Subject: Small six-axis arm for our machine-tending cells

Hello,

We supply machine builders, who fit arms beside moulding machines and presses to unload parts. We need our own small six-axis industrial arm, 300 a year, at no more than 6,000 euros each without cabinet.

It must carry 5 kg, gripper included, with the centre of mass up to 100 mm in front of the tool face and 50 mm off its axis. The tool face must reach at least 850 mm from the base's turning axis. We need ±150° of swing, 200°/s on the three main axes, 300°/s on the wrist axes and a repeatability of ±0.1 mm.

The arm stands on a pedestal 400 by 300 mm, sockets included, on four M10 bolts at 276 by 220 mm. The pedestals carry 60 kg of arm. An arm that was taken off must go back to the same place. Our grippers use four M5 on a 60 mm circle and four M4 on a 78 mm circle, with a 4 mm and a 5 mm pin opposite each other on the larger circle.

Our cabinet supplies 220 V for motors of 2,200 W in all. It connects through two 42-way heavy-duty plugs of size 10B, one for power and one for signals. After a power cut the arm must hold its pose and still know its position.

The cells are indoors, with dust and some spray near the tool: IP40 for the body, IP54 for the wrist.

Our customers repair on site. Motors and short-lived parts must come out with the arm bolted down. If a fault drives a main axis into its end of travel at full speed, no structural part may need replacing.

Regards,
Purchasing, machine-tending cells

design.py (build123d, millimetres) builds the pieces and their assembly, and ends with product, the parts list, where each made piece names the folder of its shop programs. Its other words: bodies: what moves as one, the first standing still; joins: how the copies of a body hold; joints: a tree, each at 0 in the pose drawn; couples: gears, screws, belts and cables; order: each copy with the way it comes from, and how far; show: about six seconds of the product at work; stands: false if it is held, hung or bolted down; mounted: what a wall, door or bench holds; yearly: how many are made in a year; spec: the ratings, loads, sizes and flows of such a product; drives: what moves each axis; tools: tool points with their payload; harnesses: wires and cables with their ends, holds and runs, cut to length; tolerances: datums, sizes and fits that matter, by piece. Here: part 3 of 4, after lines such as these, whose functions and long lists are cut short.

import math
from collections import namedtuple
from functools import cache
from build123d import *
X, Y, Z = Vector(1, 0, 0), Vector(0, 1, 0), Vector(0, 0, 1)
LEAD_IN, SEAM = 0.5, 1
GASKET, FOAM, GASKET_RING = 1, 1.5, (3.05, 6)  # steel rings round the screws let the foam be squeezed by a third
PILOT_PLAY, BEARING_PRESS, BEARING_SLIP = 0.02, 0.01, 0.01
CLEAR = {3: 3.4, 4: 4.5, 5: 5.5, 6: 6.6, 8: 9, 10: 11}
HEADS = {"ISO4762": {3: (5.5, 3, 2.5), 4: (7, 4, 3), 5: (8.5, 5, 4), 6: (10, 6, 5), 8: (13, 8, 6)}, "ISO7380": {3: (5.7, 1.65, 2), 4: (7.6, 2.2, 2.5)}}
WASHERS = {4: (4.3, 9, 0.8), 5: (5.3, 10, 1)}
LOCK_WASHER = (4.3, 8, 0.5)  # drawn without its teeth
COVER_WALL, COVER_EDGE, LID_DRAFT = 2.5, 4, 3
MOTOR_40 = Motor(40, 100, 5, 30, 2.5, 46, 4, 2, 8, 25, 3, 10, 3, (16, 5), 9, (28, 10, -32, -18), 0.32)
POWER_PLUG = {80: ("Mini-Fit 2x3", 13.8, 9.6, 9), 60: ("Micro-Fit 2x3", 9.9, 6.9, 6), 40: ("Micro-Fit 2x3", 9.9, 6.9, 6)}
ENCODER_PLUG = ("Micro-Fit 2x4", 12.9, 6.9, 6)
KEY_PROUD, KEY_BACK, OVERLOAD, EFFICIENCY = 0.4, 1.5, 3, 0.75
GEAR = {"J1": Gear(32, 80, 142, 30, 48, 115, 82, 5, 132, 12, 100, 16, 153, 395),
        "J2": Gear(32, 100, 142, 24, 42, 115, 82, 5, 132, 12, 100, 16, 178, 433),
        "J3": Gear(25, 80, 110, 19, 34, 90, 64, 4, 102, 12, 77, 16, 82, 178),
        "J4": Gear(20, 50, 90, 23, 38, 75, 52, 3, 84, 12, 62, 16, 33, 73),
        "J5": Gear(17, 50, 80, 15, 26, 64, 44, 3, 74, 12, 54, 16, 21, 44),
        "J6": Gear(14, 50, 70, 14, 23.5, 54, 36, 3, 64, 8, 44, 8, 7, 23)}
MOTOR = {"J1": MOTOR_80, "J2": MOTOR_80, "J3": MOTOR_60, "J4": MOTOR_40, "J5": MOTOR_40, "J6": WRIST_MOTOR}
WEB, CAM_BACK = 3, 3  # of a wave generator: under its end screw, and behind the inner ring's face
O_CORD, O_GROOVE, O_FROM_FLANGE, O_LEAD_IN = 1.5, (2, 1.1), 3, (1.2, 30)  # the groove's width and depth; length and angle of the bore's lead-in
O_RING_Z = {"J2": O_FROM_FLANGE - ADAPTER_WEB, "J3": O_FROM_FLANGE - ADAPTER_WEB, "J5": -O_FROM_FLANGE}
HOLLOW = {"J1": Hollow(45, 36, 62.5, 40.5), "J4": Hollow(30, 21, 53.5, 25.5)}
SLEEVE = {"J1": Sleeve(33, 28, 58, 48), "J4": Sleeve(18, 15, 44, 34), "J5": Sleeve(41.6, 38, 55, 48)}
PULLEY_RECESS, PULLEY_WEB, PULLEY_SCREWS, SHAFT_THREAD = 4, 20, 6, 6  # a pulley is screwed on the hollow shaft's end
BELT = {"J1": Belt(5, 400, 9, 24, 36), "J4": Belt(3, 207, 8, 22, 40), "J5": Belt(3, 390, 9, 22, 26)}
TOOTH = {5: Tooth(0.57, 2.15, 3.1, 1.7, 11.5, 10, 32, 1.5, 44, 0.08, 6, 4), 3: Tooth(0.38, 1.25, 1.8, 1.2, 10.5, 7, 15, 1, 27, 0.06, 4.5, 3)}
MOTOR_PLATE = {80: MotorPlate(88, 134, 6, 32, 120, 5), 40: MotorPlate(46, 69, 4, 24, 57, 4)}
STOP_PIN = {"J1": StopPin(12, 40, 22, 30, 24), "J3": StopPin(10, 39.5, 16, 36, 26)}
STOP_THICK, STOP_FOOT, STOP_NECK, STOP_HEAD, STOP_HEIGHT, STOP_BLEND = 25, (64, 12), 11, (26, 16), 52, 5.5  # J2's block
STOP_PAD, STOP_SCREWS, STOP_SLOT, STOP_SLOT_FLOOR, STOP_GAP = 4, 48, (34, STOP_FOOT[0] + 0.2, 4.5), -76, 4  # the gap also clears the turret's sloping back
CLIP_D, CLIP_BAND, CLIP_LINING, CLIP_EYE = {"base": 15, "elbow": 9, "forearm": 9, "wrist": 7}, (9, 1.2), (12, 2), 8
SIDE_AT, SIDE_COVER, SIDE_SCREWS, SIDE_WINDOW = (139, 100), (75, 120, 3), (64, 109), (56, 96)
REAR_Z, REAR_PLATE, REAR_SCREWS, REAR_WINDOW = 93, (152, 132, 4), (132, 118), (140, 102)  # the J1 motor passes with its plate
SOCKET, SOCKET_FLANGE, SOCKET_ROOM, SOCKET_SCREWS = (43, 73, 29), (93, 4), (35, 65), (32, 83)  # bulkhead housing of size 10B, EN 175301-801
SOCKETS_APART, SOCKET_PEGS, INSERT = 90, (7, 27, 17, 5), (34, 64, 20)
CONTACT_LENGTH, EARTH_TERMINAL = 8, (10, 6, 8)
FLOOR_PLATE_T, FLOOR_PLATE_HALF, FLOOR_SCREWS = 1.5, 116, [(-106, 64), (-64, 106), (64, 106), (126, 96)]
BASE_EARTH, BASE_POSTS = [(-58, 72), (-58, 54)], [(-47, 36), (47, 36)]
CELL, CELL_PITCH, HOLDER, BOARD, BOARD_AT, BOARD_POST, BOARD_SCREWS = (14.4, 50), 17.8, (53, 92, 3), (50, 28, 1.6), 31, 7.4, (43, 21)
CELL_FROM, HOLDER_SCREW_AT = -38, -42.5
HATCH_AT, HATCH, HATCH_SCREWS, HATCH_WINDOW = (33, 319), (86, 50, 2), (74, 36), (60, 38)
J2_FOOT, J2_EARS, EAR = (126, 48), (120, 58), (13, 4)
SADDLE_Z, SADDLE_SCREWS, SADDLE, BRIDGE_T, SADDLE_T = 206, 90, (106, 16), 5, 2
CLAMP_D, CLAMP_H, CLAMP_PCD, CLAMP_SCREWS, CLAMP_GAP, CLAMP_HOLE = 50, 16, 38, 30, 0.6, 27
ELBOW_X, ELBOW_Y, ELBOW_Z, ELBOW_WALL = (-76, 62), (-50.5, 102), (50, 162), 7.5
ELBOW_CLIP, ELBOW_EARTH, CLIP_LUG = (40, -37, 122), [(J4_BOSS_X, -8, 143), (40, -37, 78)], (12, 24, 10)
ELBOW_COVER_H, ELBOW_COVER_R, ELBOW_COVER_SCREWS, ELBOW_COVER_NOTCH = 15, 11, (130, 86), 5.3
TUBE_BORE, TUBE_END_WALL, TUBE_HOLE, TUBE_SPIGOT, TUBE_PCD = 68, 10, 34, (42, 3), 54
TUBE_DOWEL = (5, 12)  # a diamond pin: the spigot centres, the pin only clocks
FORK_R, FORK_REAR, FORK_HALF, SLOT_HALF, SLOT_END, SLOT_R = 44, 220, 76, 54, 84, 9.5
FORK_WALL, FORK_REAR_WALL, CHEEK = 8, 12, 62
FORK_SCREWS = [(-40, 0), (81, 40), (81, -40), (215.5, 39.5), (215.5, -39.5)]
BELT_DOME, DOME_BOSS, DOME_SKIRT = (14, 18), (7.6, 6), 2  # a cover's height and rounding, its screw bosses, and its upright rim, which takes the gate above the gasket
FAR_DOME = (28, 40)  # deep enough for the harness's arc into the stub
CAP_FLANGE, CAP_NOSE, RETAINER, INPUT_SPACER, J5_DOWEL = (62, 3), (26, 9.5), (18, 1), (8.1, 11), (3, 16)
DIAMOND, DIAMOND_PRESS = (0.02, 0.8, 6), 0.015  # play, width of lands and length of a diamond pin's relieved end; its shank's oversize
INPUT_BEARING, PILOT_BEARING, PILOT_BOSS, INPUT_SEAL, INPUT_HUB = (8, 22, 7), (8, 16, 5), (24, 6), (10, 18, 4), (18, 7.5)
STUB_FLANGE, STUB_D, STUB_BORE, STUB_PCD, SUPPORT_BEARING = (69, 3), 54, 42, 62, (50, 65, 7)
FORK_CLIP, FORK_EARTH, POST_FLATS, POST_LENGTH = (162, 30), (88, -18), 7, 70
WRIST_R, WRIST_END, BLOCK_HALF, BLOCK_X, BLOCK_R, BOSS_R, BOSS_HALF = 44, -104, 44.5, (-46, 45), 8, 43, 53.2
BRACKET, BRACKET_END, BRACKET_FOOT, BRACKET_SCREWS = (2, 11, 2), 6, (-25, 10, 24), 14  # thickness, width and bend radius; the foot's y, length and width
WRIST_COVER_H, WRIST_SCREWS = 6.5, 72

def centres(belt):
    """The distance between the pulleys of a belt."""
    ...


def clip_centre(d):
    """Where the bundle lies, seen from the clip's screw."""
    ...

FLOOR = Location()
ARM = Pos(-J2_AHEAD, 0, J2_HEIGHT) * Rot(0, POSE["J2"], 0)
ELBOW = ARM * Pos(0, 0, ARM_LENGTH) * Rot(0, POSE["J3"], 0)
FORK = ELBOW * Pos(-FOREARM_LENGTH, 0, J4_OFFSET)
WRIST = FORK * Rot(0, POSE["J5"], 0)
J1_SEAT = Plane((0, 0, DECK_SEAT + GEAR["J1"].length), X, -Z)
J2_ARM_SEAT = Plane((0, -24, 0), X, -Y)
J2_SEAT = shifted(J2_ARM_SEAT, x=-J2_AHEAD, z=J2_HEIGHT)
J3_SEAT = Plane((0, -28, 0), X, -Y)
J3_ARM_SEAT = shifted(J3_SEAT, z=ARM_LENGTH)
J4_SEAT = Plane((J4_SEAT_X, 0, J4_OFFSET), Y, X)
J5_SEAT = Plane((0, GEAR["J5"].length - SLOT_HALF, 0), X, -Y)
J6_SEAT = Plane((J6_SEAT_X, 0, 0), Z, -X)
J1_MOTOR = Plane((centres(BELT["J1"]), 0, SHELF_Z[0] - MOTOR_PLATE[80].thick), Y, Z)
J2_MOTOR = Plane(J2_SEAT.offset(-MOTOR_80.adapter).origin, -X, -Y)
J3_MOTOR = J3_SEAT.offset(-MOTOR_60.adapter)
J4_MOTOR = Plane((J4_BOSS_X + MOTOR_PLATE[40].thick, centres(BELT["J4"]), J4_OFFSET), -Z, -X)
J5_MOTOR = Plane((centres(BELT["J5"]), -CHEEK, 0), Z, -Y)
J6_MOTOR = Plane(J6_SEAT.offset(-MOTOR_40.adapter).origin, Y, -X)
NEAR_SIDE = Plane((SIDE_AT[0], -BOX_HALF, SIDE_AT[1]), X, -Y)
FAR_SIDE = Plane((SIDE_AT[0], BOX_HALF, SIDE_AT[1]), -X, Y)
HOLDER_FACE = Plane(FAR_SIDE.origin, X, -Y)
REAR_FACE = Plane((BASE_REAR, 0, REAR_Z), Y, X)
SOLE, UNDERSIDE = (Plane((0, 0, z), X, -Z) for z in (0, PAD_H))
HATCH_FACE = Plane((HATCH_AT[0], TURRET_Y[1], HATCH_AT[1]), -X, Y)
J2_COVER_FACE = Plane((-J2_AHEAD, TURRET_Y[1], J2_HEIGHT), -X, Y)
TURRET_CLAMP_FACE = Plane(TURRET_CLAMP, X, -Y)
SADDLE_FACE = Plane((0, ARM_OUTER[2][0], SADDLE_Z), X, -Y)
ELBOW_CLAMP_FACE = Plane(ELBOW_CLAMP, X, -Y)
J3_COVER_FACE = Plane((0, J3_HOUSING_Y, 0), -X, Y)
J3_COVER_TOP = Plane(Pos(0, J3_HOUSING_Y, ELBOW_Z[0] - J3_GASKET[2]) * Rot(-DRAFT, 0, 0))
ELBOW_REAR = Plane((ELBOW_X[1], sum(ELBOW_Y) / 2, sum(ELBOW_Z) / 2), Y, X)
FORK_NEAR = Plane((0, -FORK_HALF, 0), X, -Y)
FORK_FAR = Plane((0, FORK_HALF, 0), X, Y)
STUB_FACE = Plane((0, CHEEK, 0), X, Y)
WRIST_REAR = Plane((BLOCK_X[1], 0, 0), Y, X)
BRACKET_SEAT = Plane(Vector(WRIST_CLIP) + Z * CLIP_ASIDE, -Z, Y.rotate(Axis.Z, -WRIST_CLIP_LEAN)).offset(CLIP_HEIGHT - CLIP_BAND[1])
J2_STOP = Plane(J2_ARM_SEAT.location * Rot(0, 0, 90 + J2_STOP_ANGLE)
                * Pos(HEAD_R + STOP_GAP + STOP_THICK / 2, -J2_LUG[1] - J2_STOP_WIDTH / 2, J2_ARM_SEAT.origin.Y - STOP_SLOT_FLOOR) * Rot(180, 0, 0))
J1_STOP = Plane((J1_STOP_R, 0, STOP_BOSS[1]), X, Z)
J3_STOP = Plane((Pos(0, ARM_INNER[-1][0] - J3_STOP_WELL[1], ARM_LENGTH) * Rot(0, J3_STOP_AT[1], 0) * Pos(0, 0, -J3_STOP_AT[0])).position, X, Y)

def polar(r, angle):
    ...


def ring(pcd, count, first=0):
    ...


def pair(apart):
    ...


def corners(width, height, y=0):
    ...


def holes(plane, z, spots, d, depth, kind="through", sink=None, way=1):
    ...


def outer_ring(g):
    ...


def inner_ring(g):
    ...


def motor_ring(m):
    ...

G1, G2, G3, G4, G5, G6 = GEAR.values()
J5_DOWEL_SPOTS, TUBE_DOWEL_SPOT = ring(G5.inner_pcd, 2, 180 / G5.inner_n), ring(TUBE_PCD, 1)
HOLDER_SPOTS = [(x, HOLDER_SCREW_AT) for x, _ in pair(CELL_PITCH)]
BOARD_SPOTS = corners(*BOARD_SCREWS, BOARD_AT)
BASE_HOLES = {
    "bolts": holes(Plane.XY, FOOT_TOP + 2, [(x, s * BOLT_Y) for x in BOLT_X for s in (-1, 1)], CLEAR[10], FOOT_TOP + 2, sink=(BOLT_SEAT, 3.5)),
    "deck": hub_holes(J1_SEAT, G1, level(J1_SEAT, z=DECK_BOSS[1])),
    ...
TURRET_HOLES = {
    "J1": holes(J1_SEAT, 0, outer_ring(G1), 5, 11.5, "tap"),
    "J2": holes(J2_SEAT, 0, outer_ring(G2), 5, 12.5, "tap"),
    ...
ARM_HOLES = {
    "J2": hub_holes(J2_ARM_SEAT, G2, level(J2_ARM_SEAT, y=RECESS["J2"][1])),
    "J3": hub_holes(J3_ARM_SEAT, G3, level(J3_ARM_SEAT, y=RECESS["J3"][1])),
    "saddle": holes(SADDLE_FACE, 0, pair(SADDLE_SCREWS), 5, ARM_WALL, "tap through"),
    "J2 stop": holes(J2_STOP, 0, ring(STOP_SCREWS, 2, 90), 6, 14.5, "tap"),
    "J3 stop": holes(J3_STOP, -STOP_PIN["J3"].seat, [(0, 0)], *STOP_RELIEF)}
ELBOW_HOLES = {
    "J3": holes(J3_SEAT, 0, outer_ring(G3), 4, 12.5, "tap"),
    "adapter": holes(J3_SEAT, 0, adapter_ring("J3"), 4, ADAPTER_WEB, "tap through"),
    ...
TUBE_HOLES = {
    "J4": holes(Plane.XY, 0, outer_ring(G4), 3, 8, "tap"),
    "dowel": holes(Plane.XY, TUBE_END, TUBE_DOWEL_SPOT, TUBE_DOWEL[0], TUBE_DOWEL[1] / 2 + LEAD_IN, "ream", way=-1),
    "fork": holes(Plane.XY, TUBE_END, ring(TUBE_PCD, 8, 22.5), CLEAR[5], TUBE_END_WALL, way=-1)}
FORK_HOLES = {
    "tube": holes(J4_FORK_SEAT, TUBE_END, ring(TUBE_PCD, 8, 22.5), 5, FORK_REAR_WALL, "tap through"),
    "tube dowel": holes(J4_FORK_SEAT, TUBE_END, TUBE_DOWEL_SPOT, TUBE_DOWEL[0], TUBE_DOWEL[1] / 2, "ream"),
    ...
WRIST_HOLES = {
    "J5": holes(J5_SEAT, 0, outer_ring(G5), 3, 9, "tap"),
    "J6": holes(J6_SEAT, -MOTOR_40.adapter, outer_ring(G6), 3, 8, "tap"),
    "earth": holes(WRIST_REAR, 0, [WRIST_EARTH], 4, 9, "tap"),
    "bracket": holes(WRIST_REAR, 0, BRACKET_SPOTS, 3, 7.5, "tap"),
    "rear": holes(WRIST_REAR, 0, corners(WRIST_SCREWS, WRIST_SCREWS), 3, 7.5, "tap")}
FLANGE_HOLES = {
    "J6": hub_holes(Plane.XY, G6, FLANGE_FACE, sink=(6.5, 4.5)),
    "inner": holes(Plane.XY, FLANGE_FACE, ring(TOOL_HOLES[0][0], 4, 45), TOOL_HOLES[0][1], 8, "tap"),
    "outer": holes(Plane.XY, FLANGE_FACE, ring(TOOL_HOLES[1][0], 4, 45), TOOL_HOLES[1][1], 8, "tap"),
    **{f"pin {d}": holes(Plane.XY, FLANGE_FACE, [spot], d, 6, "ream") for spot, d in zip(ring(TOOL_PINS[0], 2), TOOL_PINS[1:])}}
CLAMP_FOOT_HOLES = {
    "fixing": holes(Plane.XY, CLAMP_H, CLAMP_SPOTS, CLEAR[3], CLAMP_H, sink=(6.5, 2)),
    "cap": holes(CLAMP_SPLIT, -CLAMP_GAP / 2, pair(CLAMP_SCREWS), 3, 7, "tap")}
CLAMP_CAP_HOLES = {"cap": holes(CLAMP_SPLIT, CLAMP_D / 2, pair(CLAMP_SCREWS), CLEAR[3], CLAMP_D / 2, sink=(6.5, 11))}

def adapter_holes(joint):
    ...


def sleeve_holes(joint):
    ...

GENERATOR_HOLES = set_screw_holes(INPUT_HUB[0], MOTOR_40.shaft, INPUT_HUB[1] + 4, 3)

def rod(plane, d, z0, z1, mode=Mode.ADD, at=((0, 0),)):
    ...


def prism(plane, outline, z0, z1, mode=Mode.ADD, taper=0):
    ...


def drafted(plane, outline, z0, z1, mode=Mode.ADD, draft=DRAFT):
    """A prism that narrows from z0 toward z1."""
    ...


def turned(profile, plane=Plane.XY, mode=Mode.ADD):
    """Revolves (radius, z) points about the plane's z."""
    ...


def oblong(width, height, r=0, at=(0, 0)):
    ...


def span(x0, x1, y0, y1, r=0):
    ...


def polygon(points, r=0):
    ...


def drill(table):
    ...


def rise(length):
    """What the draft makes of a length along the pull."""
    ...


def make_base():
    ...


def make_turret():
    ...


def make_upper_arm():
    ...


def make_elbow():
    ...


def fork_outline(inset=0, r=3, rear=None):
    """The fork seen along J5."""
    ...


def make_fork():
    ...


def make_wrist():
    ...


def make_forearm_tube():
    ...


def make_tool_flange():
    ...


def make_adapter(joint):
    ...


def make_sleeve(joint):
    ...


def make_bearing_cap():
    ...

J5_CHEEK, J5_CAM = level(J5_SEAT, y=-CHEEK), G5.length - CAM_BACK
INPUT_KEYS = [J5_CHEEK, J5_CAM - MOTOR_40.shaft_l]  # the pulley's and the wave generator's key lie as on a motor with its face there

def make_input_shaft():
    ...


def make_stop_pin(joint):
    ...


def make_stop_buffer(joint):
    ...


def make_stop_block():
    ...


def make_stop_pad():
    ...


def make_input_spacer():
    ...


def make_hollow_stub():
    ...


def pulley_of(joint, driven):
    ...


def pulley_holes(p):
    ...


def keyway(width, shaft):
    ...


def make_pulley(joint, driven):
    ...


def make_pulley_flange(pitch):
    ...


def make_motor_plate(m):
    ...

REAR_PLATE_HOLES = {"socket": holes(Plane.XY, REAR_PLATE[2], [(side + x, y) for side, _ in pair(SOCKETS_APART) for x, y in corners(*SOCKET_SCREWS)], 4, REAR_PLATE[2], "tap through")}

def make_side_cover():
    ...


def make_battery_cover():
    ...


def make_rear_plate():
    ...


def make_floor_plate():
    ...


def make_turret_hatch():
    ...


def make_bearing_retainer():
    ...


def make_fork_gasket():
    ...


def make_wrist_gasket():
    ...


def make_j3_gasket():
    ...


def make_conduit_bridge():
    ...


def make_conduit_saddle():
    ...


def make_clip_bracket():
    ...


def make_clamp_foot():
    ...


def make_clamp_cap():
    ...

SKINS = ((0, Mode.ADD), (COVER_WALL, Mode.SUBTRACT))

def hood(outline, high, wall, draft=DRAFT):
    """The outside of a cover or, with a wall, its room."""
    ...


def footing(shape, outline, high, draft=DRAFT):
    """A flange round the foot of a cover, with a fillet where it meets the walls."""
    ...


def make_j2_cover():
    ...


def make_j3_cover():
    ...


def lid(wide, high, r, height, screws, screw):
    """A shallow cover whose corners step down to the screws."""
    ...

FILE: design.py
def make_elbow_cover():
    rim = oblong(ELBOW_Y[1] - ELBOW_Y[0] - 1, ELBOW_Z[1] - ELBOW_Z[0] - 4, ELBOW_COVER_R)
    with BuildSketch() as raised:
        add(rim)
        with Locations(*corners(*[apart + 2 * EAR[0] for apart in ELBOW_COVER_SCREWS])):
            Rectangle(2 * (EAR[0] + ELBOW_COVER_NOTCH), 2 * (EAR[0] + ELBOW_COVER_NOTCH), mode=Mode.SUBTRACT)
        fillet(raised.vertices(), ELBOW_COVER_NOTCH)
    outside, room = (hood(raised.sketch, ELBOW_COVER_H, wall, LID_DRAFT) for wall, _ in SKINS)
    with BuildPart() as cover:
        add(outside)
        add(footing(outside, rim, EAR[1], LID_DRAFT))
        add(room, mode=Mode.SUBTRACT)
        rod(Plane.XY, CLEAR[4], 0, EAR[1], Mode.SUBTRACT, corners(*ELBOW_COVER_SCREWS))
    return cover.part


def make_wrist_cover():
    return lid(2 * WRIST_R, 2 * WRIST_R, BLOCK_R, WRIST_COVER_H, (WRIST_SCREWS, WRIST_SCREWS), 3)


def fork_dome(high, r, wall):
    """The outside of a fork cover or, with a wall, its room."""
    low, top = high - r, high - wall
    flat = FORK_R - math.sqrt(r ** 2 - (low - DOME_SKIRT) ** 2)
    with BuildPart() as dome:
        with BuildSketch(Plane.XY.offset(low - 1)):
            SlotCenterPoint((FORK_REAR, 0), (0, 0), 2 * (flat + r - wall))
        extrude(amount=top - low + 1)
        fillet(dome.edges().group_by(Axis.Z)[-1], r - wall)
        with BuildSketch(Plane.XZ):
            add(polygon([(-2 * FORK_R, 0), (FORK_REAR - wall, 0), (FORK_REAR - wall - 3, r), (-2 * FORK_R, r)]))
        extrude(amount=2 * FORK_R, both=True, mode=Mode.INTERSECT)
        fillet(dome.edges().filter_by(lambda e: e.center().X > FORK_REAR - FORK_WALL and e.center().Z > 1), COVER_EDGE - wall)
        drafted(Plane.XY, fork_outline(r=0, rear=-1), 0, r, Mode.INTERSECT)
    return dome.part

def fork_cover(high, rounding):
    boss, seat = DOME_BOSS
    with BuildPart() as cover:
        for wall, mode in SKINS:
            with BuildPart(mode=mode):
                add(fork_dome(high, rounding, wall))
                for x, y in FORK_SCREWS:
                    outward, r = math.degrees(math.atan2(y, -1 if x < 0 else FORK_R * (x > FORK_REAR - FORK_WALL))), 3.5 + 0.8 * wall
                    drafted(Plane.XY, Pos(x, y) * Rot(0, 0, outward) * span(-r, 14, -r, r, r - 0.2), high, 0 if wall else seat, Mode.SUBTRACT)
        for spot in FORK_SCREWS:
            turned([(0, 0), (boss / 2, 0), (boss / 2 - rise(seat), seat), (0, seat)], Plane(spot, X, Z))
        rod(Plane.XY, CLEAR[3], 0, seat, Mode.SUBTRACT, FORK_SCREWS)
    return cover.part


def make_belt_cover():
    return fork_cover(*BELT_DOME)


def make_far_cover():
    return fork_cover(*FAR_DOME)


CELL_AXES = [Plane((k * CELL_PITCH, CELL_FROM, HOLDER[2] + CELL[0] / 2), X, Y) for k in (-1, 0, 1)]


def make_battery_holder():
    r, floor, finger, barb = CELL[0] / 2, HOLDER[2], 1.2, 0.4
    with BuildPart() as holder:
        for axis in CELL_AXES:
            for start in (6, CELL[1] - 18):
                prism(axis, span(-r - finger, r + finger, -4, r + 1), start, start + 12)
            rod(axis, CELL[0], 0, CELL[1], Mode.SUBTRACT)
            prism(axis, polygon([(-r, r), (r, r), (r, 0), (r - barb, -2.4), (r + barb, -4), (-r - barb, -4), (barb - r, -2.4), (-r, 0)]), 0, CELL[1], Mode.SUBTRACT)
            for start in (-2.6, CELL[1] + 0.6):
                prism(axis, span(-4, 4, 3, r + 1), start, start + 2)
        prism(Plane.XY, oblong(*HOLDER[:2], 5), 0, floor)
        rod(Plane.XY, 7, 0, BOARD_POST, at=BOARD_SPOTS)
        rod(Plane.XY, CLEAR[3], 0, BOARD_POST, Mode.SUBTRACT, BOARD_SPOTS + HOLDER_SPOTS)
    return holder.part


def make_battery_board():
    with BuildPart() as board:
        prism(Plane.XY, oblong(*BOARD[:2]), 0, BOARD[2])
        rod(Plane.XY, 3.2, 0, BOARD[2], Mode.SUBTRACT, corners(*BOARD_SCREWS))
    return board.part


# Bought parts

def sockets(m):
    """The power and the encoder socket of a motor: plug, and x and y of its mouth."""
    wide, high = m.block[:2]
    return [(plug, side * (wide / 2 - 1.2 - plug[1] / 2), (m.frame + high) / 2) for plug, side in ((POWER_PLUG[m.frame], -1), (ENCODER_PLUG, 1))]


def rotor_line(m, gap=0):
    """Encoder disc, brake disc and magnet core on the shaft."""
    r, line = m.shaft / 2 + gap / 10, [(0, 4 - m.length - gap / 10)]
    for radius, first, last in ((0.2, 0.94, 0.92), (0.33, 0.72, 0.68), (0.27, 0.52, 0.15)):
        z0, z1 = -first * m.length - gap, -last * m.length + gap
        line += [(r, z0), (radius * m.frame + gap, z0), (radius * m.frame + gap, z1), (r, z1)]
    return [line[0], (r, line[0][1]), *line[1:], (r, m.shaft_l - LEAD_IN), (r - LEAD_IN, m.shaft_l), (0, m.shaft_l)]


def key_seat(m):
    return Plane((m.shaft / 2 - (1 - KEY_PROUD) * m.key, 0, m.shaft_l - KEY_BACK - m.key_l / 2), Z, X)


@cache
def make_key(m):
    with BuildPart() as key:
        with BuildSketch():
            SlotOverall(m.key_l, m.key)
        extrude(amount=m.key)
    return key.part


@cache
def make_stator(m):
    relief = polar(m.pcd / 2, 45)[0] - HEADS["ISO4762"][m.screw][0] / 2 - 0.7
    wide, high, mouth, back = m.block
    with BuildPart() as stator:
        with BuildSketch(Plane.XY.offset(-m.length)):
            Rectangle(m.frame, m.frame)
            with Locations(*corners(2 * relief + m.frame, 2 * relief + m.frame)):
                RectangleRounded(m.frame, m.frame, m.screw, mode=Mode.SUBTRACT)
        extrude(amount=m.length)
        prism(Plane.XY, oblong(m.frame, m.frame, 3), -m.flange, 0)
        rod(Plane.XY, m.pilot - PILOT_PLAY, 0, m.pilot_h)
        prism(Plane.XY, span(-wide / 2, wide / 2, m.frame / 2, m.frame / 2 + high), back, mouth)
        for plug, x, y in sockets(m):
            prism(Plane.XY, oblong(plug[1] + 0.4, plug[2] + 0.4, at=(x, y)), mouth, mouth + math.copysign(plug[3] + 0.5, back - mouth), Mode.SUBTRACT)
        rod(Plane.XY, CLEAR[m.screw], -m.flange, 0, Mode.SUBTRACT, motor_ring(m))
        turned(rotor_line(m, 0.5), mode=Mode.SUBTRACT)
    return stator.part


@cache
def make_rotor(m):
    key = key_seat(m) * make_key(m)
    with BuildPart() as rotor:
        turned(rotor_line(m))
        add(key, mode=Mode.SUBTRACT)
        rod(Plane.XY, m.end_screw, m.shaft_l - 2.5 * m.end_screw, m.shaft_l, Mode.SUBTRACT)
    return rotor.part


def raceway(g, gap=0):
    """The crossed roller track between a reducer's rings."""
    r, z = g.inner / 2 + gap, g.ring * 0.6
    return [(r, z - 2), (r + 2, z), (r, z + 2)]


def hat(joint):
    return 7 if joint in HOLLOW else 2.5


def make_flexspline(joint):
    g, floor = GEAR[joint], hat(joint)
    cup, r = g.cup / 2, (g.outer - PILOT_PLAY) / 2
    opening = [(cup - 0.8, floor), (SLEEVE[joint].d / 2 + 0.1, floor), (SLEEVE[joint].d / 2 + 0.1, 0)] if joint in HOLLOW else [(cup - 0.8, 0)]
    with BuildPart() as flexspline:
        turned([(r - LEAD_IN, 0), (r, LEAD_IN), (r, g.ring), (g.inner / 2 + 0.05, g.ring), *raceway(g, 0.05)[::-1], (g.inner / 2 + 0.05, floor),
                (cup - 0.1, floor), (cup - 0.1, g.length - CAM_BACK), (cup - 0.8, g.length - CAM_BACK), *opening])
        rod(Plane.XY, CLEAR[g.screw], 0, g.ring, Mode.SUBTRACT, outer_ring(g))
        if joint in HOLLOW:
            rod(Plane.XY, 3, 0, floor, Mode.SUBTRACT, ring(SLEEVE[joint].pcd, 3))
    return flexspline.part


def make_circular_spline(joint):
    g, floor = GEAR[joint], hat(joint) + 0.1
    cup, r = g.cup / 2, (g.inner - PILOT_PLAY) / 2
    opening = [(HOLLOW[joint].shaft / 2 + 0.05, g.length), (HOLLOW[joint].shaft / 2 + 0.05, g.length - 2.9), (cup, g.length - 2.9)] if joint in HOLLOW else [(cup, g.length)]
    with BuildPart() as spline:
        turned([(cup, floor), (r, floor), *raceway(g, -PILOT_PLAY / 2), (r, g.length - LEAD_IN), (r - LEAD_IN, g.length), *opening])
        rod(Plane.XY, g.screw, g.length - 2.5 * g.screw, g.length, Mode.SUBTRACT, inner_ring(g))
        if joint == "J5":
            rod(Plane.XY, J5_DOWEL[0], J5_CHEEK + CAP_FLANGE[1] - J5_DOWEL[1] - LEAD_IN, g.length, Mode.SUBTRACT, J5_DOWEL_SPOTS)
    return spline.part


def make_wave_generator(joint):
    g, m = GEAR[joint], MOTOR[joint]
    cam, low, top = g.cup / 2 - 0.85, 0.6 * g.length, g.length - CAM_BACK
    with BuildPart() as generator:
        if joint in HOLLOW:
            h = HOLLOW[joint]
            r, start = h.shaft / 2 - 0.01, hat(joint) + 0.1
            turned([(h.bore / 2, start), (r, start), (r, low), (cam, low), (cam, top), (r, top), (r, h.end - LEAD_IN), (r - LEAD_IN, h.end), (h.bore / 2, h.end)])
            rod(Plane.XY, 3, h.end - SHAFT_THREAD, h.end, Mode.SUBTRACT, ring(h.end_pcd, PULLEY_SCREWS))
        elif joint in BELT:
            r, hub, start = m.shaft / 2, INPUT_HUB[0] / 2, INPUT_HUB[1]
            turned([(r, start), (hub, start), (hub, low), (cam, low), (cam, top), (r + LEAD_IN, top), (r, top - LEAD_IN)])
            prism(Plane.XY, keyway(m.key, m.shaft), start, top, Mode.SUBTRACT)
            drill(GENERATOR_HOLES)
        else:
            r, hub, end, well = m.shaft / 2 + 0.01, m.shaft, m.shaft_l - m.adapter, m.end_screw + 1
            turned([(r, 2), (hub, 2), (hub, low), (cam, low), (cam, top), (well, top), (well, end + WEB), (CLEAR[m.end_screw] / 2, end + WEB), (CLEAR[m.end_screw] / 2, end), (r, end)])
            prism(Plane.XY, keyway(m.key, m.shaft), 2, end, Mode.SUBTRACT)
    return generator.part


def make_belt(joint):
    """In the motor's frame. Teeth are drawn on the free spans only."""
    belt = BELT[joint]
    t, apart, small, large = TOOTH[belt.pitch], centres(belt), pulley_of(joint, False).r, pulley_of(joint, True).r
    lean = -math.degrees(math.asin((large - small) / apart))
    with BuildPart() as band:
        with BuildSketch():
            for more, mode in ((t.back, Mode.ADD), (0, Mode.SUBTRACT)):
                (x0, y0), (x1, y1) = polar(small + more, lean), polar(large + more, lean)
                with BuildLine():
                    ThreePointArc((-x0, y0), (0, -small - more), (x0, y0))
                    Line((x0, y0), (x1, apart + y1))
                    ThreePointArc((x1, apart + y1), (0, apart + large + more), (-x1, apart + y1))
                    Line((-x1, apart + y1), (-x0, y0))
                make_face(mode=mode)
            teeth = [Vector(polar(small, lean)) + polar(k * belt.pitch, 90 + lean) for k in range(3, int(apart / belt.pitch) - 2)]
            with Locations(*[(side * p.X, p.Y) for p in teeth for side in (-1, 1)]):
                Circle(t.groove / 2)
        extrude(amount=belt.width / 2, both=True)
    return band.part


@cache
def make_ring(inside, outside, width):
    with BuildPart() as piece:
        with BuildSketch():
            Circle(outside / 2)
            Circle(inside / 2, mode=Mode.SUBTRACT)
        extrude(amount=width)
    return piece.part


def make_race(size, outer):
    inside, outside, width = size
    seat, r, ball = (outside if outer else inside) / 2, inside / 2 + 0.16 * (outside - inside) + 0.05 * outer, width / 4
    with BuildPart() as race:
        turned([(seat, 0), (r, 0), (r, width / 2 - ball), (r + ball, width / 2), (r, width / 2 + ball), (r, width), (seat, width)])
    return race.part


def make_shaft_seal(shaft, outside, width):
    """Drawn as fitted: when free, its rubber case is larger than the bore and its lip smaller than the shaft."""
    lip, r = shaft / 2, outside / 2
    with BuildPart() as seal:
        turned([(lip + 0.5, 0), (r, 0), (r, width), (r - 1.2, width), (r - 1.2, 1.5), (lip + 1.7, 1.5), (lip + 1.2, width - 1), (lip, width - 1), (lip, width - 2)])
    return seal.part


def make_o_ring(joint):
    """Drawn free: when fitted, the groove's floor stretches it and the bore squeezes it."""
    with BuildPart() as o_ring:
        Torus((GEAR[joint].cup - O_CORD) / 2, O_CORD / 2)
    return o_ring.part


@cache
def make_screw(standard, d, length):
    tip = [(0, -length), (d / 2 - 0.12 * d, -length), (d / 2, 0.12 * d - length), (d / 2, 0)]
    head, high, key = HEADS[standard][d] if standard in HEADS else (d, 0, d / 2)
    crown = {"ISO4762": [(head / 2, 0), (head / 2, 0.9 * high), (0.45 * head, high)], "ISO4026": [],
             "ISO7380": [(head / 2, 0), (head / 2, 0.2 * high), (0.42 * head, 0.6 * high), (0.26 * head, high)]}[standard]
    with BuildPart() as screw:
        turned([*tip, *crown, (0, high)])
        with BuildSketch(Plane.XY.offset(high)):
            RegularPolygon(key / 2, 6, major_radius=False)
        extrude(amount=-0.55 * (high or d), mode=Mode.SUBTRACT)
    return screw.part


@cache
def make_dowel(d, length):
    with BuildPart() as dowel:
        rod(Plane.XY, d, 0, length)
        chamfer(dowel.edges().filter_by(GeomType.CIRCLE), d / 10)
    return dowel.part


def make_diamond_pin(size, overall):
    """Relieved along x, where the round dowel or the spigot lies, so that the distance to it may stray."""
    play, land, length = DIAMOND
    d, shank = size - play, make_dowel(size + DIAMOND_PRESS, overall - length)
    with BuildPart() as pin:
        rod(Plane.XY, d, 0, length)
        chamfer(pin.edges().sort_by(Axis.Z)[0], d / 10)
        with BuildSketch():
            Polygon((-land / 2, -d / 2), (land / 2, -d / 2), (d / 3, 0), (land / 2, d / 2), (-land / 2, d / 2), (-d / 3, 0), align=None)
        extrude(amount=length, mode=Mode.INTERSECT)
        with Locations((0, 0, length)):
            add(shank)
    return pin.part


POST_THREAD = 7


@cache
def make_tie_post():
    with BuildPart() as post:
        with BuildSketch():
            RegularPolygon(POST_FLATS / 2, 6, major_radius=False)
        extrude(amount=POST_LENGTH)
        rod(Plane.XY, 4, -POST_THREAD, 0)
    return post.part


@cache
def make_clip(d):
    """Steel band and rubber lining are drawn as one."""
    (band, thick), (wide, wall), (x, _, z) = CLIP_BAND, CLIP_LINING, clip_centre(d)
    with BuildPart() as clip:
        prism(Plane.XY, span(-band / 2, x, -band / 2, band / 2, 2), 0, thick)
        rod(Plane.XZ, d + 2 * wall, -wide / 2, wide / 2, at=[(x, z)])
        rod(Plane.XZ, d, -wide / 2, wide / 2, Mode.SUBTRACT, [(x, z)])
        rod(Plane.XY, CLEAR[4], 0, thick, Mode.SUBTRACT)
    return clip.part


def make_base_socket():
    """The levers of the cable's hood latch on its four pegs."""
    (wide, high, deep), (peg, apart, peg_z, proud) = SOCKET, SOCKET_PEGS
    with BuildPart() as housing:
        prism(Plane.XY, oblong(wide, high, 3), 0, deep)
        prism(Plane.XY, oblong(wide, SOCKET_FLANGE[0], 4), 0, SOCKET_FLANGE[1])
        rod(Plane.YZ, peg, -wide / 2 - proud, wide / 2 + proud, at=[(y, peg_z) for y, _ in pair(apart)])
        prism(Plane.XY, oblong(*SOCKET_ROOM, 2), 0, deep - INSERT[2], Mode.SUBTRACT)
        prism(Plane.XY, oblong(*INSERT[:2], 2), 0, deep, Mode.SUBTRACT)
        rod(Plane.XY, CLEAR[4], 0, SOCKET_FLANGE[1], Mode.SUBTRACT, corners(*SOCKET_SCREWS))
    return housing.part


def make_insert(pins):
    """Power comes in on pins and signals on sockets, so the live cable's contacts are shrouded and the two cables can't be swapped.
    The earth terminal's contact mates first and bonds the housing. The four captive screws are left off."""
    wide, high, deep = INSERT
    with BuildPart() as insert:
        prism(Plane.XY, oblong(wide, high, 2), 0, deep - 2 - CONTACT_LENGTH * pins)
        with BuildSketch(Plane.XY.offset(deep - 2)):
            with GridLocations(5, 6.5, 6, 7):
                Circle(0.8) if pins else Rectangle(2.4, 2.4)
        extrude(amount=-CONTACT_LENGTH, mode=Mode.ADD if pins else Mode.SUBTRACT)
        prism(Plane.XY, oblong(*EARTH_TERMINAL[:2], at=(0, (EARTH_TERMINAL[1] - high) / 2)), 0, -EARTH_TERMINAL[2])
    return insert.part


@cache
def make_cell():
    with BuildPart() as cell:
        rod(Plane.XY, CELL[0], 0, CELL[1])
        chamfer(cell.edges().filter_by(GeomType.CIRCLE), 0.5)
    return cell.part


# Where the drives stand: the seat as its outer ring and its inner ring see it, the motor's face, and the wave generator's seat
OUTER = {"J1": FLOOR * J1_SEAT.location, "J2": FLOOR * J2_SEAT.location, "J3": ELBOW * J3_SEAT.location, "J4": ELBOW * J4_SEAT.location, "J5": WRIST * J5_SEAT.location, "J6": WRIST * J6_SEAT.location}
INNER = {**OUTER, "J2": ARM * J2_ARM_SEAT.location, "J3": ARM * J3_ARM_SEAT.location, "J5": FORK * J5_SEAT.location}
FACE = {"J1": FLOOR * J1_MOTOR.location, "J2": FLOOR * J2_MOTOR.location, "J3": ELBOW * J3_MOTOR.location, "J4": ELBOW * J4_MOTOR.location, "J5": FORK * J5_MOTOR.location, "J6": WRIST * J6_MOTOR.location}
INPUT = {**OUTER, **{joint: FACE[joint] * Pos(0, 0, MOTOR[joint].adapter) for joint in GEAR if joint not in BELT}, "J5": INNER["J5"] * Rot(0, 0, -90)}
CAP_AT = FORK * Plane.XZ.offset(CHEEK).location
SOCKETS = [REAR_FACE.location * Pos(x, y, REAR_PLATE[2]) for x, y in pair(SOCKETS_APART)]
BOARD_PLACE = HOLDER_FACE.location * Pos(0, BOARD_AT, BOARD_POST)
CLAMPS = [FLOOR * TURRET_CLAMP_FACE.location, ELBOW * ELBOW_CLAMP_FACE.location]


def up(z):
    return Pos(0, 0, z)


def pulley_place(joint, driven):
    p = pulley_of(joint, driven)
    if not driven:
        return FACE[joint] * up(p.tooth.start)
    return INPUT[joint] * up(HOLLOW[joint].end - PULLEY_RECESS if joint in HOLLOW else J5_CHEEK + p.tooth.start)


def flange_places(joint):
    """Only the motor's pulley has flanges, so that the slackened belt slides off the other."""
    p = pulley_of(joint, False)
    return [pulley_place(joint, False) * up(z) for z in (p.tooth.hub_l, p.teeth_to)]


def belt_place(joint):
    p = pulley_of(joint, False)
    return pulley_place(joint, False) * up((p.teeth_from + p.teeth_to) / 2)


def over(frame, h, lift=0):
    """A place over each hole, with z out of it."""
    return [frame * Plane(p + h.out * lift, z_dir=h.out).location for p in h.points]


def set_screws(place, table, length):
    return "ISO4026", table["first"].d, length, [over(place, h, length - h.depth)[0] for h in table.values()]


def pulley_screws(joint, driven, length):
    place, table = pulley_place(joint, driven), pulley_holes(pulley_of(joint, driven))
    return (CAP, 3, length, over(place, table["face"])) if "face" in table else set_screws(place, table, length)


def motor_screws(joint, length):
    m = MOTOR[joint]
    return CAP, m.screw, length, over(FACE[joint], holes(Plane.XY, -m.flange, motor_ring(m), m.screw, 0, way=-1))


def end_screw(joint, length):
    """Holds the wave generator on the motor's shaft, and is set with thread lock."""
    return CAP, MOTOR[joint].end_screw, length, [FACE[joint] * up(MOTOR[joint].shaft_l + WEB)]


CAP, BUTTON = "ISO4762", "ISO7380"
PLATE_SEATS = {"J1": over(FLOOR, BASE_HOLES["shelf"], MOTOR_PLATE[80].thick), "J4": over(ELBOW, ELBOW_HOLES["plate"], MOTOR_PLATE[40].thick), "J5": over(FORK, FORK_HOLES["plate"], MOTOR_PLATE[40].thick)}
STOPS = {"J1": FLOOR * J1_STOP.location, "J3": ARM * J3_STOP.location}
BUFFERS = {joint: STOPS[joint] * up(pin.free - pin.buffer) for joint, pin in STOP_PIN.items()}
J5_SLEEVE_AT = FORK * STUB_FACE.location * up(STUB_FLANGE[1]) * Rot(0, 180, 0)
TUBE_DOWEL_AT = FORK * Plane(FORK_HOLES["tube dowel"].points[0] + X * DIAMOND[2], Y, -X).location
BLOCK_AT = ARM * J2_STOP.location
J5_DOWELS = [FORK * J5_SEAT.location * Plane((x, y, J5_CHEEK + CAP_FLANGE[1] - J5_DOWEL[1] - LEAD_IN), (x, y, 0), Z).location for x, y in J5_DOWEL_SPOTS]
PADS = [BLOCK_AT * Pos(0, side * (STOP_HEAD[0] + STOP_PAD) / 2, STOP_HEIGHT - STOP_HEAD[1]) for side in (-1, 1)]
POSTS = over(ELBOW, ELBOW_HOLES["post"]) + over(FACE["J1"], holes(Plane.XY, 0, BASE_POSTS, 4, 0, way=-1))
GASKET_RINGS = over(FORK, FORK_HOLES["near"]) + over(FORK, FORK_HOLES["far"]) + over(WRIST, WRIST_HOLES["rear"])
CLIP_SEATS = {"base": Plane(BASE_HOLES["clip"].points[0], Y, X).location, "elbow": ELBOW * Plane(ELBOW_CLIP, Y, X).location,
              "forearm": FORK * Plane(FORK_HOLES["clip"].points[0], -Z, Y).location, "wrist": WRIST * BRACKET_SEAT.location}
CLIPS = {**CLIP_SEATS, "wrist": CLIP_SEATS["wrist"] * up(CLIP_BAND[1]) * Rot(180, 0, 0)}
# Every link that holds single wires is bonded to earth on a bare seat; along the upper arm they run in the insulating conduit
EARTH = {"base": over(FLOOR, BASE_HOLES["earth"]), "turret": over(FLOOR, TURRET_HOLES["earth"]), "elbow": over(ELBOW, ELBOW_HOLES["earth"]),
         "forearm": over(FORK, FORK_HOLES["earth"]), "wrist": over(WRIST, WRIST_HOLES["earth"])}
EARTH_SCREWS = {"base": "Earth screw", "turret": "Turret earth screw", "elbow": "Elbow earth screw", "forearm": "Fork earth screw", "wrist": "Wrist earth screw"}

Screws = namedtuple("Screws", "body standard d length places")

SCREWS = {name: Screws(*row) for name, row in {
    "J1 outer screw": ("turret", CAP, 5, 40, over(FLOOR, TURRET_HOLES["J1"], G1.ring)),
    "J1 inner screw": ("base", CAP, 5, 20, over(FLOOR, BASE_HOLES["deck"])),
    "J1 sleeve screw": ("turret", BUTTON, 3, 8, over(OUTER["J1"], sleeve_holes("J1")["flange"])),
    "J1 motor screw": ("base", *motor_screws("J1", 16)),
    "J1 plate screw": ("base", CAP, 5, 16, [p * up(WASHERS[5][2]) for p in PLATE_SEATS["J1"]]),
    "J1 motor set screw": ("J1 rotor", *pulley_screws("J1", False, 6)),
    "J1 input screw": ("J1 input", *pulley_screws("J1", True, 25)),
    "J2 outer screw": ("turret", CAP, 5, 35, over(FLOOR, TURRET_HOLES["J2"], G2.ring)),
    "J2 inner screw": ("upper arm", CAP, 5, 25, over(ARM, ARM_HOLES["J2"])),
    "J2 motor screw": ("turret", *motor_screws("J2", 16)),
    "J2 adapter screw": ("turret", CAP, 4, 12, over(INPUT["J2"], adapter_holes("J2")["ring"])),
    "J2 shaft screw": ("J2 rotor", *end_screw("J2", 16)),
    "J3 outer screw": ("elbow", CAP, 4, 30, over(ELBOW, ELBOW_HOLES["J3"], G3.ring)),
    "J3 inner screw": ("upper arm", CAP, 4, 25, over(ARM, ARM_HOLES["J3"])),
    "J3 motor screw": ("elbow", *motor_screws("J3", 14)),
    "J3 adapter screw": ("elbow", CAP, 4, 12, over(INPUT["J3"], adapter_holes("J3")["ring"])),
    "J3 shaft screw": ("J3 rotor", *end_screw("J3", 12)),
    "J4 outer screw": ("forearm", CAP, 3, 30, over(OUTER["J4"], TUBE_HOLES["J4"], G4.ring)),
    "J4 inner screw": ("elbow", CAP, 3, 16, over(ELBOW, ELBOW_HOLES["J4"])),
    "J4 sleeve screw": ("forearm", BUTTON, 3, 8, over(OUTER["J4"], sleeve_holes("J4")["flange"])),
    "J4 motor screw": ("elbow", *motor_screws("J4", 10)),
    "J4 plate screw": ("elbow", CAP, 4, 12, [p * up(WASHERS[4][2]) for p in PLATE_SEATS["J4"]]),
    "J4 motor set screw": ("J4 rotor", *pulley_screws("J4", False, 4)),
    "J4 input screw": ("J4 input", *pulley_screws("J4", True, 25)),
    "Tube screw": ("forearm", CAP, 5, 20, over(FORK, FORK_HOLES["tube"], TUBE_END_WALL)),
    "J5 outer screw": ("wrist", CAP, 3, 22, over(WRIST, WRIST_HOLES["J5"], G5.ring)),
    "J5 inner screw": ("forearm", CAP, 3, 16, over(FORK, FORK_HOLES["J5"], CAP_FLANGE[1] + RETAINER[1])),
    "J5 motor screw": ("forearm", *motor_screws("J5", 10)),
    "J5 plate screw": ("forearm", CAP, 4, 12, [p * up(WASHERS[4][2]) for p in PLATE_SEATS["J5"]]),
    "J5 motor set screw": ("J5 rotor", *pulley_screws("J5", False, 4)),
    "J5 input set screw": ("J5 input", *pulley_screws("J5", True, 4)),
    "J5 generator set screw": ("J5 input", *set_screws(INPUT["J5"], GENERATOR_HOLES, 5)),
    "Stub screw": ("forearm", BUTTON, 3, 10, over(FORK, FORK_HOLES["stub"], STUB_FLANGE[1])),
    "J5 sleeve screw": ("forearm", BUTTON, 3, 8, over(J5_SLEEVE_AT, sleeve_holes("J5")["flange"])),
    "J6 outer screw": ("wrist", CAP, 3, 30, over(WRIST, WRIST_HOLES["J6"], G6.ring + MOTOR_40.adapter)),
    "J6 inner screw": ("flange", CAP, 3, 12, over(OUTER["J6"], FLANGE_HOLES["J6"], -FLANGE_HOLES["J6"].sink[1])),
    "J6 motor screw": ("wrist", *motor_screws("J6", 12)),
    "J6 shaft screw": ("J6 rotor", *end_screw("J6", 8)),
    "Arm stop screw": ("upper arm", CAP, 6, 25, over(ARM, ARM_HOLES["J2 stop"], STOP_FOOT[1])),
    **{f"{link.title()} clip screw": (link, *((BUTTON, 4, 6) if link == "wrist" else (CAP, 4, 10)), [place * up(CLIP_BAND[1])]) for link, place in CLIP_SEATS.items()},
    **{EARTH_SCREWS[link]: (link, BUTTON, 4, 8, [place * up(LOCK_WASHER[2]) for place in places]) for link, places in EARTH.items()},
    "Bracket screw": ("wrist", BUTTON, 3, 8, over(WRIST, WRIST_HOLES["bracket"], BRACKET[0])),
    "Floor plate screw": ("base", BUTTON, 4, 8, over(FLOOR, BASE_HOLES["floor"], FLOOR_PLATE_T)),
    "Side cover screw": ("base", BUTTON, 3, 10, over(FLOOR, BASE_HOLES["near"], SIDE_COVER[2])),
    "Battery cover screw": ("base", BUTTON, 3, 10, over(FLOOR, BASE_HOLES["far"], SIDE_COVER[2])),
    "Holder screw": ("base", BUTTON, 3, 6, [HOLDER_FACE.location * Pos(x, y, HOLDER[2]) for x, y in HOLDER_SPOTS]),
    "Board screw": ("base", CAP, 3, 12, [BOARD_PLACE * Pos(x, y, BOARD[2]) for x, y in corners(*BOARD_SCREWS)]),
    "Rear plate screw": ("base", BUTTON, 4, 10, over(FLOOR, BASE_HOLES["rear"], REAR_PLATE[2])),
    "Socket screw": ("base", CAP, 4, 8, over(REAR_FACE.location, REAR_PLATE_HOLES["socket"], SOCKET_FLANGE[1])),
    "Hatch screw": ("turret", BUTTON, 4, 8, over(FLOOR, TURRET_HOLES["hatch"], HATCH[2])),
    "J2 cover screw": ("turret", CAP, 4, 12, over(FLOOR, TURRET_HOLES["cover"], EAR[1])),
    "Turret clamp screw": ("turret", CAP, 3, 20, over(FLOOR, TURRET_HOLES["clamp"], CLAMP_H - CLAMP_FOOT_HOLES["fixing"].sink[1])),
    "Turret cap screw": ("turret", CAP, 3, 20, over(CLAMPS[0], CLAMP_CAP_HOLES["cap"], -CLAMP_CAP_HOLES["cap"].sink[1])),
    "Saddle screw": ("upper arm", CAP, 5, 16, over(ARM, ARM_HOLES["saddle"], BRIDGE_T + SADDLE_T)),
    "Elbow clamp screw": ("elbow", CAP, 3, 20, over(ELBOW, ELBOW_HOLES["clamp"], CLAMP_H - CLAMP_FOOT_HOLES["fixing"].sink[1])),
    "Elbow cap screw": ("elbow", CAP, 3, 20, over(CLAMPS[1], CLAMP_CAP_HOLES["cap"], -CLAMP_CAP_HOLES["cap"].sink[1])),
    "J3 cover screw": ("elbow", CAP, 3, 10, over(ELBOW, ELBOW_HOLES["J3 cover"], EAR[1])),
    "Elbow cover screw": ("elbow", CAP, 4, 12, over(ELBOW, ELBOW_HOLES["rear"], EAR[1])),
    "Belt cover screw": ("forearm", CAP, 3, 12, over(FORK, FORK_HOLES["near"], GASKET + DOME_BOSS[1])),
    "Far cover screw": ("forearm", CAP, 3, 12, over(FORK, FORK_HOLES["far"], GASKET + DOME_BOSS[1])),
    "Wrist cover screw": ("wrist", CAP, 3, 10, over(WRIST, WRIST_HOLES["rear"], GASKET + EAR[1]))}.items()}


def screws(name):
    s = SCREWS[name]
    return [place * make_screw(s.standard, s.d, s.length) for place in s.places]


if __name__ == "__main__":
    assembly = Compound(children=[
        FLOOR * make_base(),  # Base-1
        FLOOR * make_turret(),  # Turret-1
        ARM * make_upper_arm(),  # Upper arm-1
        ELBOW * make_elbow(),  # Elbow housing-1
        OUTER["J4"] * make_forearm_tube(),  # Forearm tube-1
        FORK * make_fork(),  # Fork-1
        WRIST * make_wrist(),  # Wrist body-1
        OUTER["J6"] * make_tool_flange(),  # Tool flange-1
        OUTER["J1"] * make_flexspline("J1"),  # J1 flexspline-1
        INNER["J1"] * make_circular_spline("J1"),  # J1 circular spline-1
        INPUT["J1"] * make_wave_generator("J1"),  # J1 wave generator-1
        FACE["J1"] * make_stator(MOTOR["J1"]),  # J1 motor stator-1
        FACE["J1"] * make_rotor(MOTOR["J1"]),  # J1 motor rotor-1
        FACE["J1"] * key_seat(MOTOR["J1"]).location * make_key(MOTOR["J1"]),  # J1 key-1
        FACE["J1"] * make_motor_plate(MOTOR["J1"]),  # J1 motor plate-1
        *[place * make_ring(*WASHERS[5]) for place in PLATE_SEATS["J1"]],  # J1 plate washer
        pulley_place("J1", False) * make_pulley("J1", False),  # J1 motor pulley-1
        *[place * make_pulley_flange(5) for place in flange_places("J1")],  # J1 pulley flange
        pulley_place("J1", True) * make_pulley("J1", True),  # J1 input pulley-1
        OUTER["J1"] * make_sleeve("J1"),  # J1 cable sleeve-1
        belt_place("J1") * make_belt("J1"),  # J1 belt-1
        OUTER["J2"] * make_flexspline("J2"),  # J2 flexspline-1
        INNER["J2"] * make_circular_spline("J2"),  # J2 circular spline-1
        INPUT["J2"] * make_wave_generator("J2"),  # J2 wave generator-1
        FACE["J2"] * make_stator(MOTOR["J2"]),  # J2 motor stator-1
        FACE["J2"] * make_rotor(MOTOR["J2"]),  # J2 motor rotor-1
        FACE["J2"] * key_seat(MOTOR["J2"]).location * make_key(MOTOR["J2"]),  # J2 key-1
        INPUT["J2"] * make_adapter("J2"),  # J2 motor adapter-1
        INPUT["J2"] * up(O_RING_Z["J2"]) * make_o_ring("J2"),  # J2 spigot seal-1
        OUTER["J2"] * up(-MOTOR["J2"].seal[1]) * make_shaft_seal(MOTOR["J2"].shaft, *MOTOR["J2"].seal),  # J2 shaft seal-1
        OUTER["J3"] * make_flexspline("J3"),  # J3 flexspline-1
        INNER["J3"] * make_circular_spline("J3"),  # J3 circular spline-1
        INPUT["J3"] * make_wave_generator("J3"),  # J3 wave generator-1
        FACE["J3"] * make_stator(MOTOR["J3"]),  # J3 motor stator-1
        FACE["J3"] * make_rotor(MOTOR["J3"]),  # J3 motor rotor-1
        FACE["J3"] * key_seat(MOTOR["J3"]).location * make_key(MOTOR["J3"]),  # J3 key-1
        INPUT["J3"] * make_adapter("J3"),  # J3 motor adapter-1
        INPUT["J3"] * up(O_RING_Z["J3"]) * make_o_ring("J3"),  # J3 spigot seal-1
        OUTER["J3"] * up(-MOTOR["J3"].seal[1]) * make_shaft_seal(MOTOR["J3"].shaft, *MOTOR["J3"].seal),  # J3 shaft seal-1
        OUTER["J4"] * make_flexspline("J4"),  # J4 flexspline-1
        INNER["J4"] * make_circular_spline("J4"),  # J4 circular spline-1
        INPUT["J4"] * make_wave_generator("J4"),  # J4 wave generator-1
        FACE["J4"] * make_stator(MOTOR["J4"]),  # J4 motor stator-1
        FACE["J4"] * make_rotor(MOTOR["J4"]),  # J4 motor rotor-1
        FACE["J4"] * key_seat(MOTOR["J4"]).location * make_key(MOTOR["J4"]),  # J4 key-1
        FACE["J4"] * make_motor_plate(MOTOR["J4"]),  # J4 motor plate-1
        *[place * make_ring(*WASHERS[4]) for place in PLATE_SEATS["J4"]],  # J4 plate washer
        pulley_place("J4", False) * make_pulley("J4", False),  # J4 motor pulley-1
        *[place * make_pulley_flange(3) for place in flange_places("J4")],  # J4 pulley flange
        pulley_place("J4", True) * make_pulley("J4", True),  # J4 input pulley-1
        OUTER["J4"] * make_sleeve("J4"),  # J4 cable sleeve-1
        belt_place("J4") * make_belt("J4"),  # J4 belt-1
        OUTER["J5"] * make_flexspline("J5"),  # J5 flexspline-1
        INNER["J5"] * make_circular_spline("J5"),  # J5 circular spline-1
        INPUT["J5"] * make_wave_generator("J5"),  # J5 wave generator-1
        FACE["J5"] * make_stator(MOTOR["J5"]),  # J5 motor stator-1
        FACE["J5"] * make_rotor(MOTOR["J5"]),  # J5 motor rotor-1
        FACE["J5"] * key_seat(MOTOR["J5"]).location * make_key(MOTOR["J5"]),  # J5 key-1
        FACE["J5"] * make_motor_plate(MOTOR["J5"]),  # J5 motor plate-1
        *[place * make_ring(*WASHERS[4]) for place in PLATE_SEATS["J5"]],  # J5 plate washer
        pulley_place("J5", False) * make_pulley("J5", False),  # J5 motor pulley-1
        pulley_place("J5", True) * make_pulley("J5", True),  # J5 input pulley-1
        INPUT["J5"] * make_input_shaft(),  # J5 input shaft-1
        INPUT["J5"] * up(INPUT_KEYS[0]) * key_seat(MOTOR["J5"]).location * make_key(MOTOR["J5"]),  # J5 key-2
        INPUT["J5"] * up(INPUT_KEYS[1]) * key_seat(MOTOR["J5"]).location * make_key(MOTOR["J5"]),  # J5 key-3
        *[place * make_pulley_flange(3) for place in flange_places("J5")],  # J5 pulley flange
        belt_place("J5") * make_belt("J5"),  # J5 belt-1
        OUTER["J6"] * make_flexspline("J6"),  # J6 flexspline-1
        INNER["J6"] * make_circular_spline("J6"),  # J6 circular spline-1
        INPUT["J6"] * make_wave_generator("J6"),  # J6 wave generator-1
        FACE["J6"] * make_stator(MOTOR["J6"]),  # J6 motor stator-1
        FACE["J6"] * make_rotor(MOTOR["J6"]),  # J6 motor rotor-1
        FACE["J6"] * key_seat(MOTOR["J6"]).location * make_key(MOTOR["J6"]),  # J6 key-1
        INPUT["J6"] * make_adapter("J6"),  # J6 motor adapter-1
        OUTER["J6"] * up(-MOTOR["J6"].seal[1]) * make_shaft_seal(MOTOR["J6"].shaft, *MOTOR["J6"].seal),  # J6 shaft seal-1
        CAP_AT * make_bearing_cap(),  # J5 bearing cap-1
        CAP_AT * up(O_RING_Z["J5"]) * make_o_ring("J5"),  # J5 spigot seal-1
        CAP_AT * up(CAP_FLANGE[1] - INPUT_BEARING[2]) * make_race(INPUT_BEARING, True),  # J5 input bearing outer-1
        CAP_AT * up(CAP_FLANGE[1] - INPUT_BEARING[2]) * make_race(INPUT_BEARING, False),  # J5 input bearing inner-1
        CAP_AT * up(CAP_FLANGE[1]) * make_bearing_retainer(),  # J5 bearing retainer-1
        CAP_AT * up(CAP_FLANGE[1]) * make_input_spacer(),  # J5 input spacer-1
        CAP_AT * up(INPUT_SEAL[2] - CAP_NOSE[1]) * Rot(180, 0, 0) * make_shaft_seal(*INPUT_SEAL),  # J5 shaft seal-1
        OUTER["J5"] * up(PILOT_BOSS[1] - PILOT_BEARING[2]) * make_race(PILOT_BEARING, True),  # J5 pilot bearing outer-1
        INPUT["J5"] * up(PILOT_BOSS[1] - PILOT_BEARING[2]) * make_race(PILOT_BEARING, False),  # J5 pilot bearing inner-1
        J5_DOWELS[0] * make_dowel(*J5_DOWEL),  # J5 dowel-1
        J5_DOWELS[1] * make_diamond_pin(*J5_DOWEL),  # J5 diamond pin-1
        TUBE_DOWEL_AT * make_diamond_pin(*TUBE_DOWEL),  # Tube dowel-1
        FORK * STUB_FACE.location * make_hollow_stub(),  # Hollow stub-1
        J5_SLEEVE_AT * make_sleeve("J5"),  # J5 cable sleeve-1
        WRIST * Plane.XZ.offset(-BOSS_HALF).location * make_race(SUPPORT_BEARING, True),  # J5 support bearing outer-1
        FORK * Plane.XZ.offset(-BOSS_HALF).location * make_race(SUPPORT_BEARING, False),  # J5 support bearing inner-1
        STOPS["J1"] * make_stop_pin("J1"),  # Stop pin-1
        BUFFERS["J1"] * make_stop_buffer("J1"),  # Stop buffer-1
        STOPS["J3"] * make_stop_pin("J3"),  # J3 stop pin-1
        BUFFERS["J3"] * make_stop_buffer("J3"),  # J3 stop buffer-1
        BLOCK_AT * make_stop_block(),  # J2 stop block-1
        *[place * make_stop_pad() for place in PADS],  # J2 stop pad
        UNDERSIDE.location * make_floor_plate(),  # Floor plate-1
        CLIPS["base"] * make_clip(CLIP_D["base"]),  # Base clip-1
        CLIPS["elbow"] * make_clip(CLIP_D["elbow"]),  # Elbow clip-1
        CLIPS["forearm"] * make_clip(CLIP_D["forearm"]),  # Forearm clip-1
        CLIPS["wrist"] * make_clip(CLIP_D["wrist"]),  # Wrist clip-1
        WRIST * make_clip_bracket(),  # Clip bracket-1
        *[place * make_ring(*LOCK_WASHER) for places in EARTH.values() for place in places],  # Earth washer
        NEAR_SIDE.location * make_side_cover(),  # Side cover-1
        FAR_SIDE.location * make_battery_cover(),  # Battery cover-1
        HOLDER_FACE.location * make_battery_holder(),  # Battery holder-1
        BOARD_PLACE * make_battery_board(),  # Battery board-1
        *[HOLDER_FACE.location * axis.location * make_cell() for axis in CELL_AXES],  # Encoder cell
        REAR_FACE.location * make_rear_plate(),  # Rear plate-1
        SOCKETS[0] * make_base_socket(),  # Power inlet-1
        SOCKETS[0] * up(SOCKET[2] - INSERT[2]) * make_insert(True),  # Pin insert-1
        SOCKETS[1] * make_base_socket(),  # Base socket-1
        SOCKETS[1] * up(SOCKET[2] - INSERT[2]) * make_insert(False),  # Socket insert-1
        HATCH_FACE.location * make_turret_hatch(),  # Turret hatch-1
        J2_COVER_FACE.location * make_j2_cover(),  # J2 motor cover-1
        ELBOW * J3_COVER_FACE.location * make_j3_cover(),  # J3 motor cover-1
        ELBOW * J3_COVER_TOP.location * make_j3_gasket(),  # J3 gasket-1
        ELBOW * ELBOW_REAR.location * make_elbow_cover(),  # Elbow cover-1
        *[FORK * face.location * make_fork_gasket() for face in (FORK_NEAR, FORK_FAR)],  # Fork gasket
        FORK * FORK_NEAR.location * up(GASKET) * make_belt_cover(),  # Belt cover-1
        FORK * FORK_FAR.location * up(GASKET) * make_far_cover(),  # Far cover-1
        WRIST * WRIST_REAR.location * make_wrist_gasket(),  # Wrist gasket-1
        WRIST * WRIST_REAR.location * up(GASKET) * make_wrist_cover(),  # Wrist cover-1
        *[place * make_ring(*GASKET_RING, GASKET) for place in GASKET_RINGS],  # Gasket ring
        *[place * make_clamp_foot() for place in CLAMPS],  # Conduit clamp foot
        *[place * make_clamp_cap() for place in CLAMPS],  # Conduit clamp cap
        ARM * SADDLE_FACE.location * make_conduit_bridge(),  # Conduit bridge-1
        ARM * SADDLE_FACE.location * up(BRIDGE_T) * make_conduit_saddle(),  # Conduit saddle-1
        *[place * make_tie_post() for place in POSTS],  # Tie post
        *screws("J1 outer screw"),  # J1 outer screw
        *screws("J1 inner screw"),  # J1 inner screw
        *screws("J1 sleeve screw"),  # J1 sleeve screw
        *screws("J1 motor screw"),  # J1 motor screw
        *screws("J1 plate screw"),  # J1 plate screw
        *screws("J1 motor set screw"),  # J1 motor set screw
        *screws("J1 input screw"),  # J1 input screw
        *screws("J2 outer screw"),  # J2 outer screw
        *screws("J2 inner screw"),  # J2 inner screw
        *screws("J2 motor screw"),  # J2 motor screw
        *screws("J2 adapter screw"),  # J2 adapter screw
        *screws("J2 shaft screw"),  # J2 shaft screw
        *screws("J3 outer screw"),  # J3 outer screw
        *screws("J3 inner screw"),  # J3 inner screw
        *screws("J3 motor screw"),  # J3 motor screw
        *screws("J3 adapter screw"),  # J3 adapter screw
        *screws("J3 shaft screw"),  # J3 shaft screw
        *screws("J4 outer screw"),  # J4 outer screw
        *screws("J4 inner screw"),  # J4 inner screw
        *screws("J4 sleeve screw"),  # J4 sleeve screw
        *screws("J4 motor screw"),  # J4 motor screw
        *screws("J4 plate screw"),  # J4 plate screw
        *screws("J4 motor set screw"),  # J4 motor set screw
        *screws("J4 input screw"),  # J4 input screw
        *screws("Tube screw"),  # Tube screw
        *screws("J5 outer screw"),  # J5 outer screw
        *screws("J5 inner screw"),  # J5 inner screw
        *screws("J5 motor screw"),  # J5 motor screw
        *screws("J5 plate screw"),  # J5 plate screw
        *screws("J5 motor set screw"),  # J5 motor set screw
        *screws("J5 input set screw"),  # J5 input set screw
        *screws("J5 generator set screw"),  # J5 generator set screw
        *screws("Stub screw"),  # Stub screw
        *screws("J5 sleeve screw"),  # J5 sleeve screw
        *screws("J6 outer screw"),  # J6 outer screw
        *screws("J6 inner screw"),  # J6 inner screw
        *screws("J6 motor screw"),  # J6 motor screw
        *screws("J6 shaft screw"),  # J6 shaft screw
        *screws("Arm stop screw"),  # Arm stop screw
        *screws("Base clip screw"),  # Base clip screw
        *screws("Elbow clip screw"),  # Elbow clip screw
        *screws("Forearm clip screw"),  # Forearm clip screw
        *screws("Wrist clip screw"),  # Wrist clip screw
        *screws("Bracket screw"),  # Bracket screw
        *screws("Earth screw"),  # Earth screw
        *screws("Turret earth screw"),  # Turret earth screw
        *screws("Elbow earth screw"),  # Elbow earth screw
        *screws("Fork earth screw"),  # Fork earth screw
        *screws("Wrist earth screw"),  # Wrist earth screw
        *screws("Floor plate screw"),  # Floor plate screw
        *screws("Side cover screw"),  # Side cover screw
        *screws("Battery cover screw"),  # Battery cover screw
        *screws("Holder screw"),  # Holder screw
        *screws("Board screw"),  # Board screw
        *screws("Rear plate screw"),  # Rear plate screw
        *screws("Socket screw"),  # Socket screw
        *screws("Hatch screw"),  # Hatch screw
        *screws("J2 cover screw"),  # J2 cover screw
        *screws("Turret clamp screw"),  # Turret clamp screw
        *screws("Turret cap screw"),  # Turret cap screw
        *screws("Saddle screw"),  # Saddle screw
        *screws("Elbow clamp screw"),  # Elbow clamp screw
        *screws("Elbow cap screw"),  # Elbow cap screw
        *screws("J3 cover screw"),  # J3 cover screw
        *screws("Elbow cover screw"),  # Elbow cover screw
        *screws("Belt cover screw"),  # Belt cover screw
        *screws("Far cover screw"),  # Far cover screw
        *screws("Wrist cover screw"),  # Wrist cover screw
    ])


# The product's tables

def at(frame, x=0, y=0, z=0):
    return [round(v, 3) for v in (frame * Pos(x, y, z)).position]


def way(frame, x=0, y=0, z=1):
    return [round(v, 6) for v in ((frame * Pos(x, y, z)).position - frame.position).normalized()]


def copies(name, count=None):
    return [f"{name}-{k + 1}" for k in range(count or len(SCREWS[name].places))]


def one(*names):
    return [name if "-" in name or name[0] == "@" else name + "-1" for name in names]
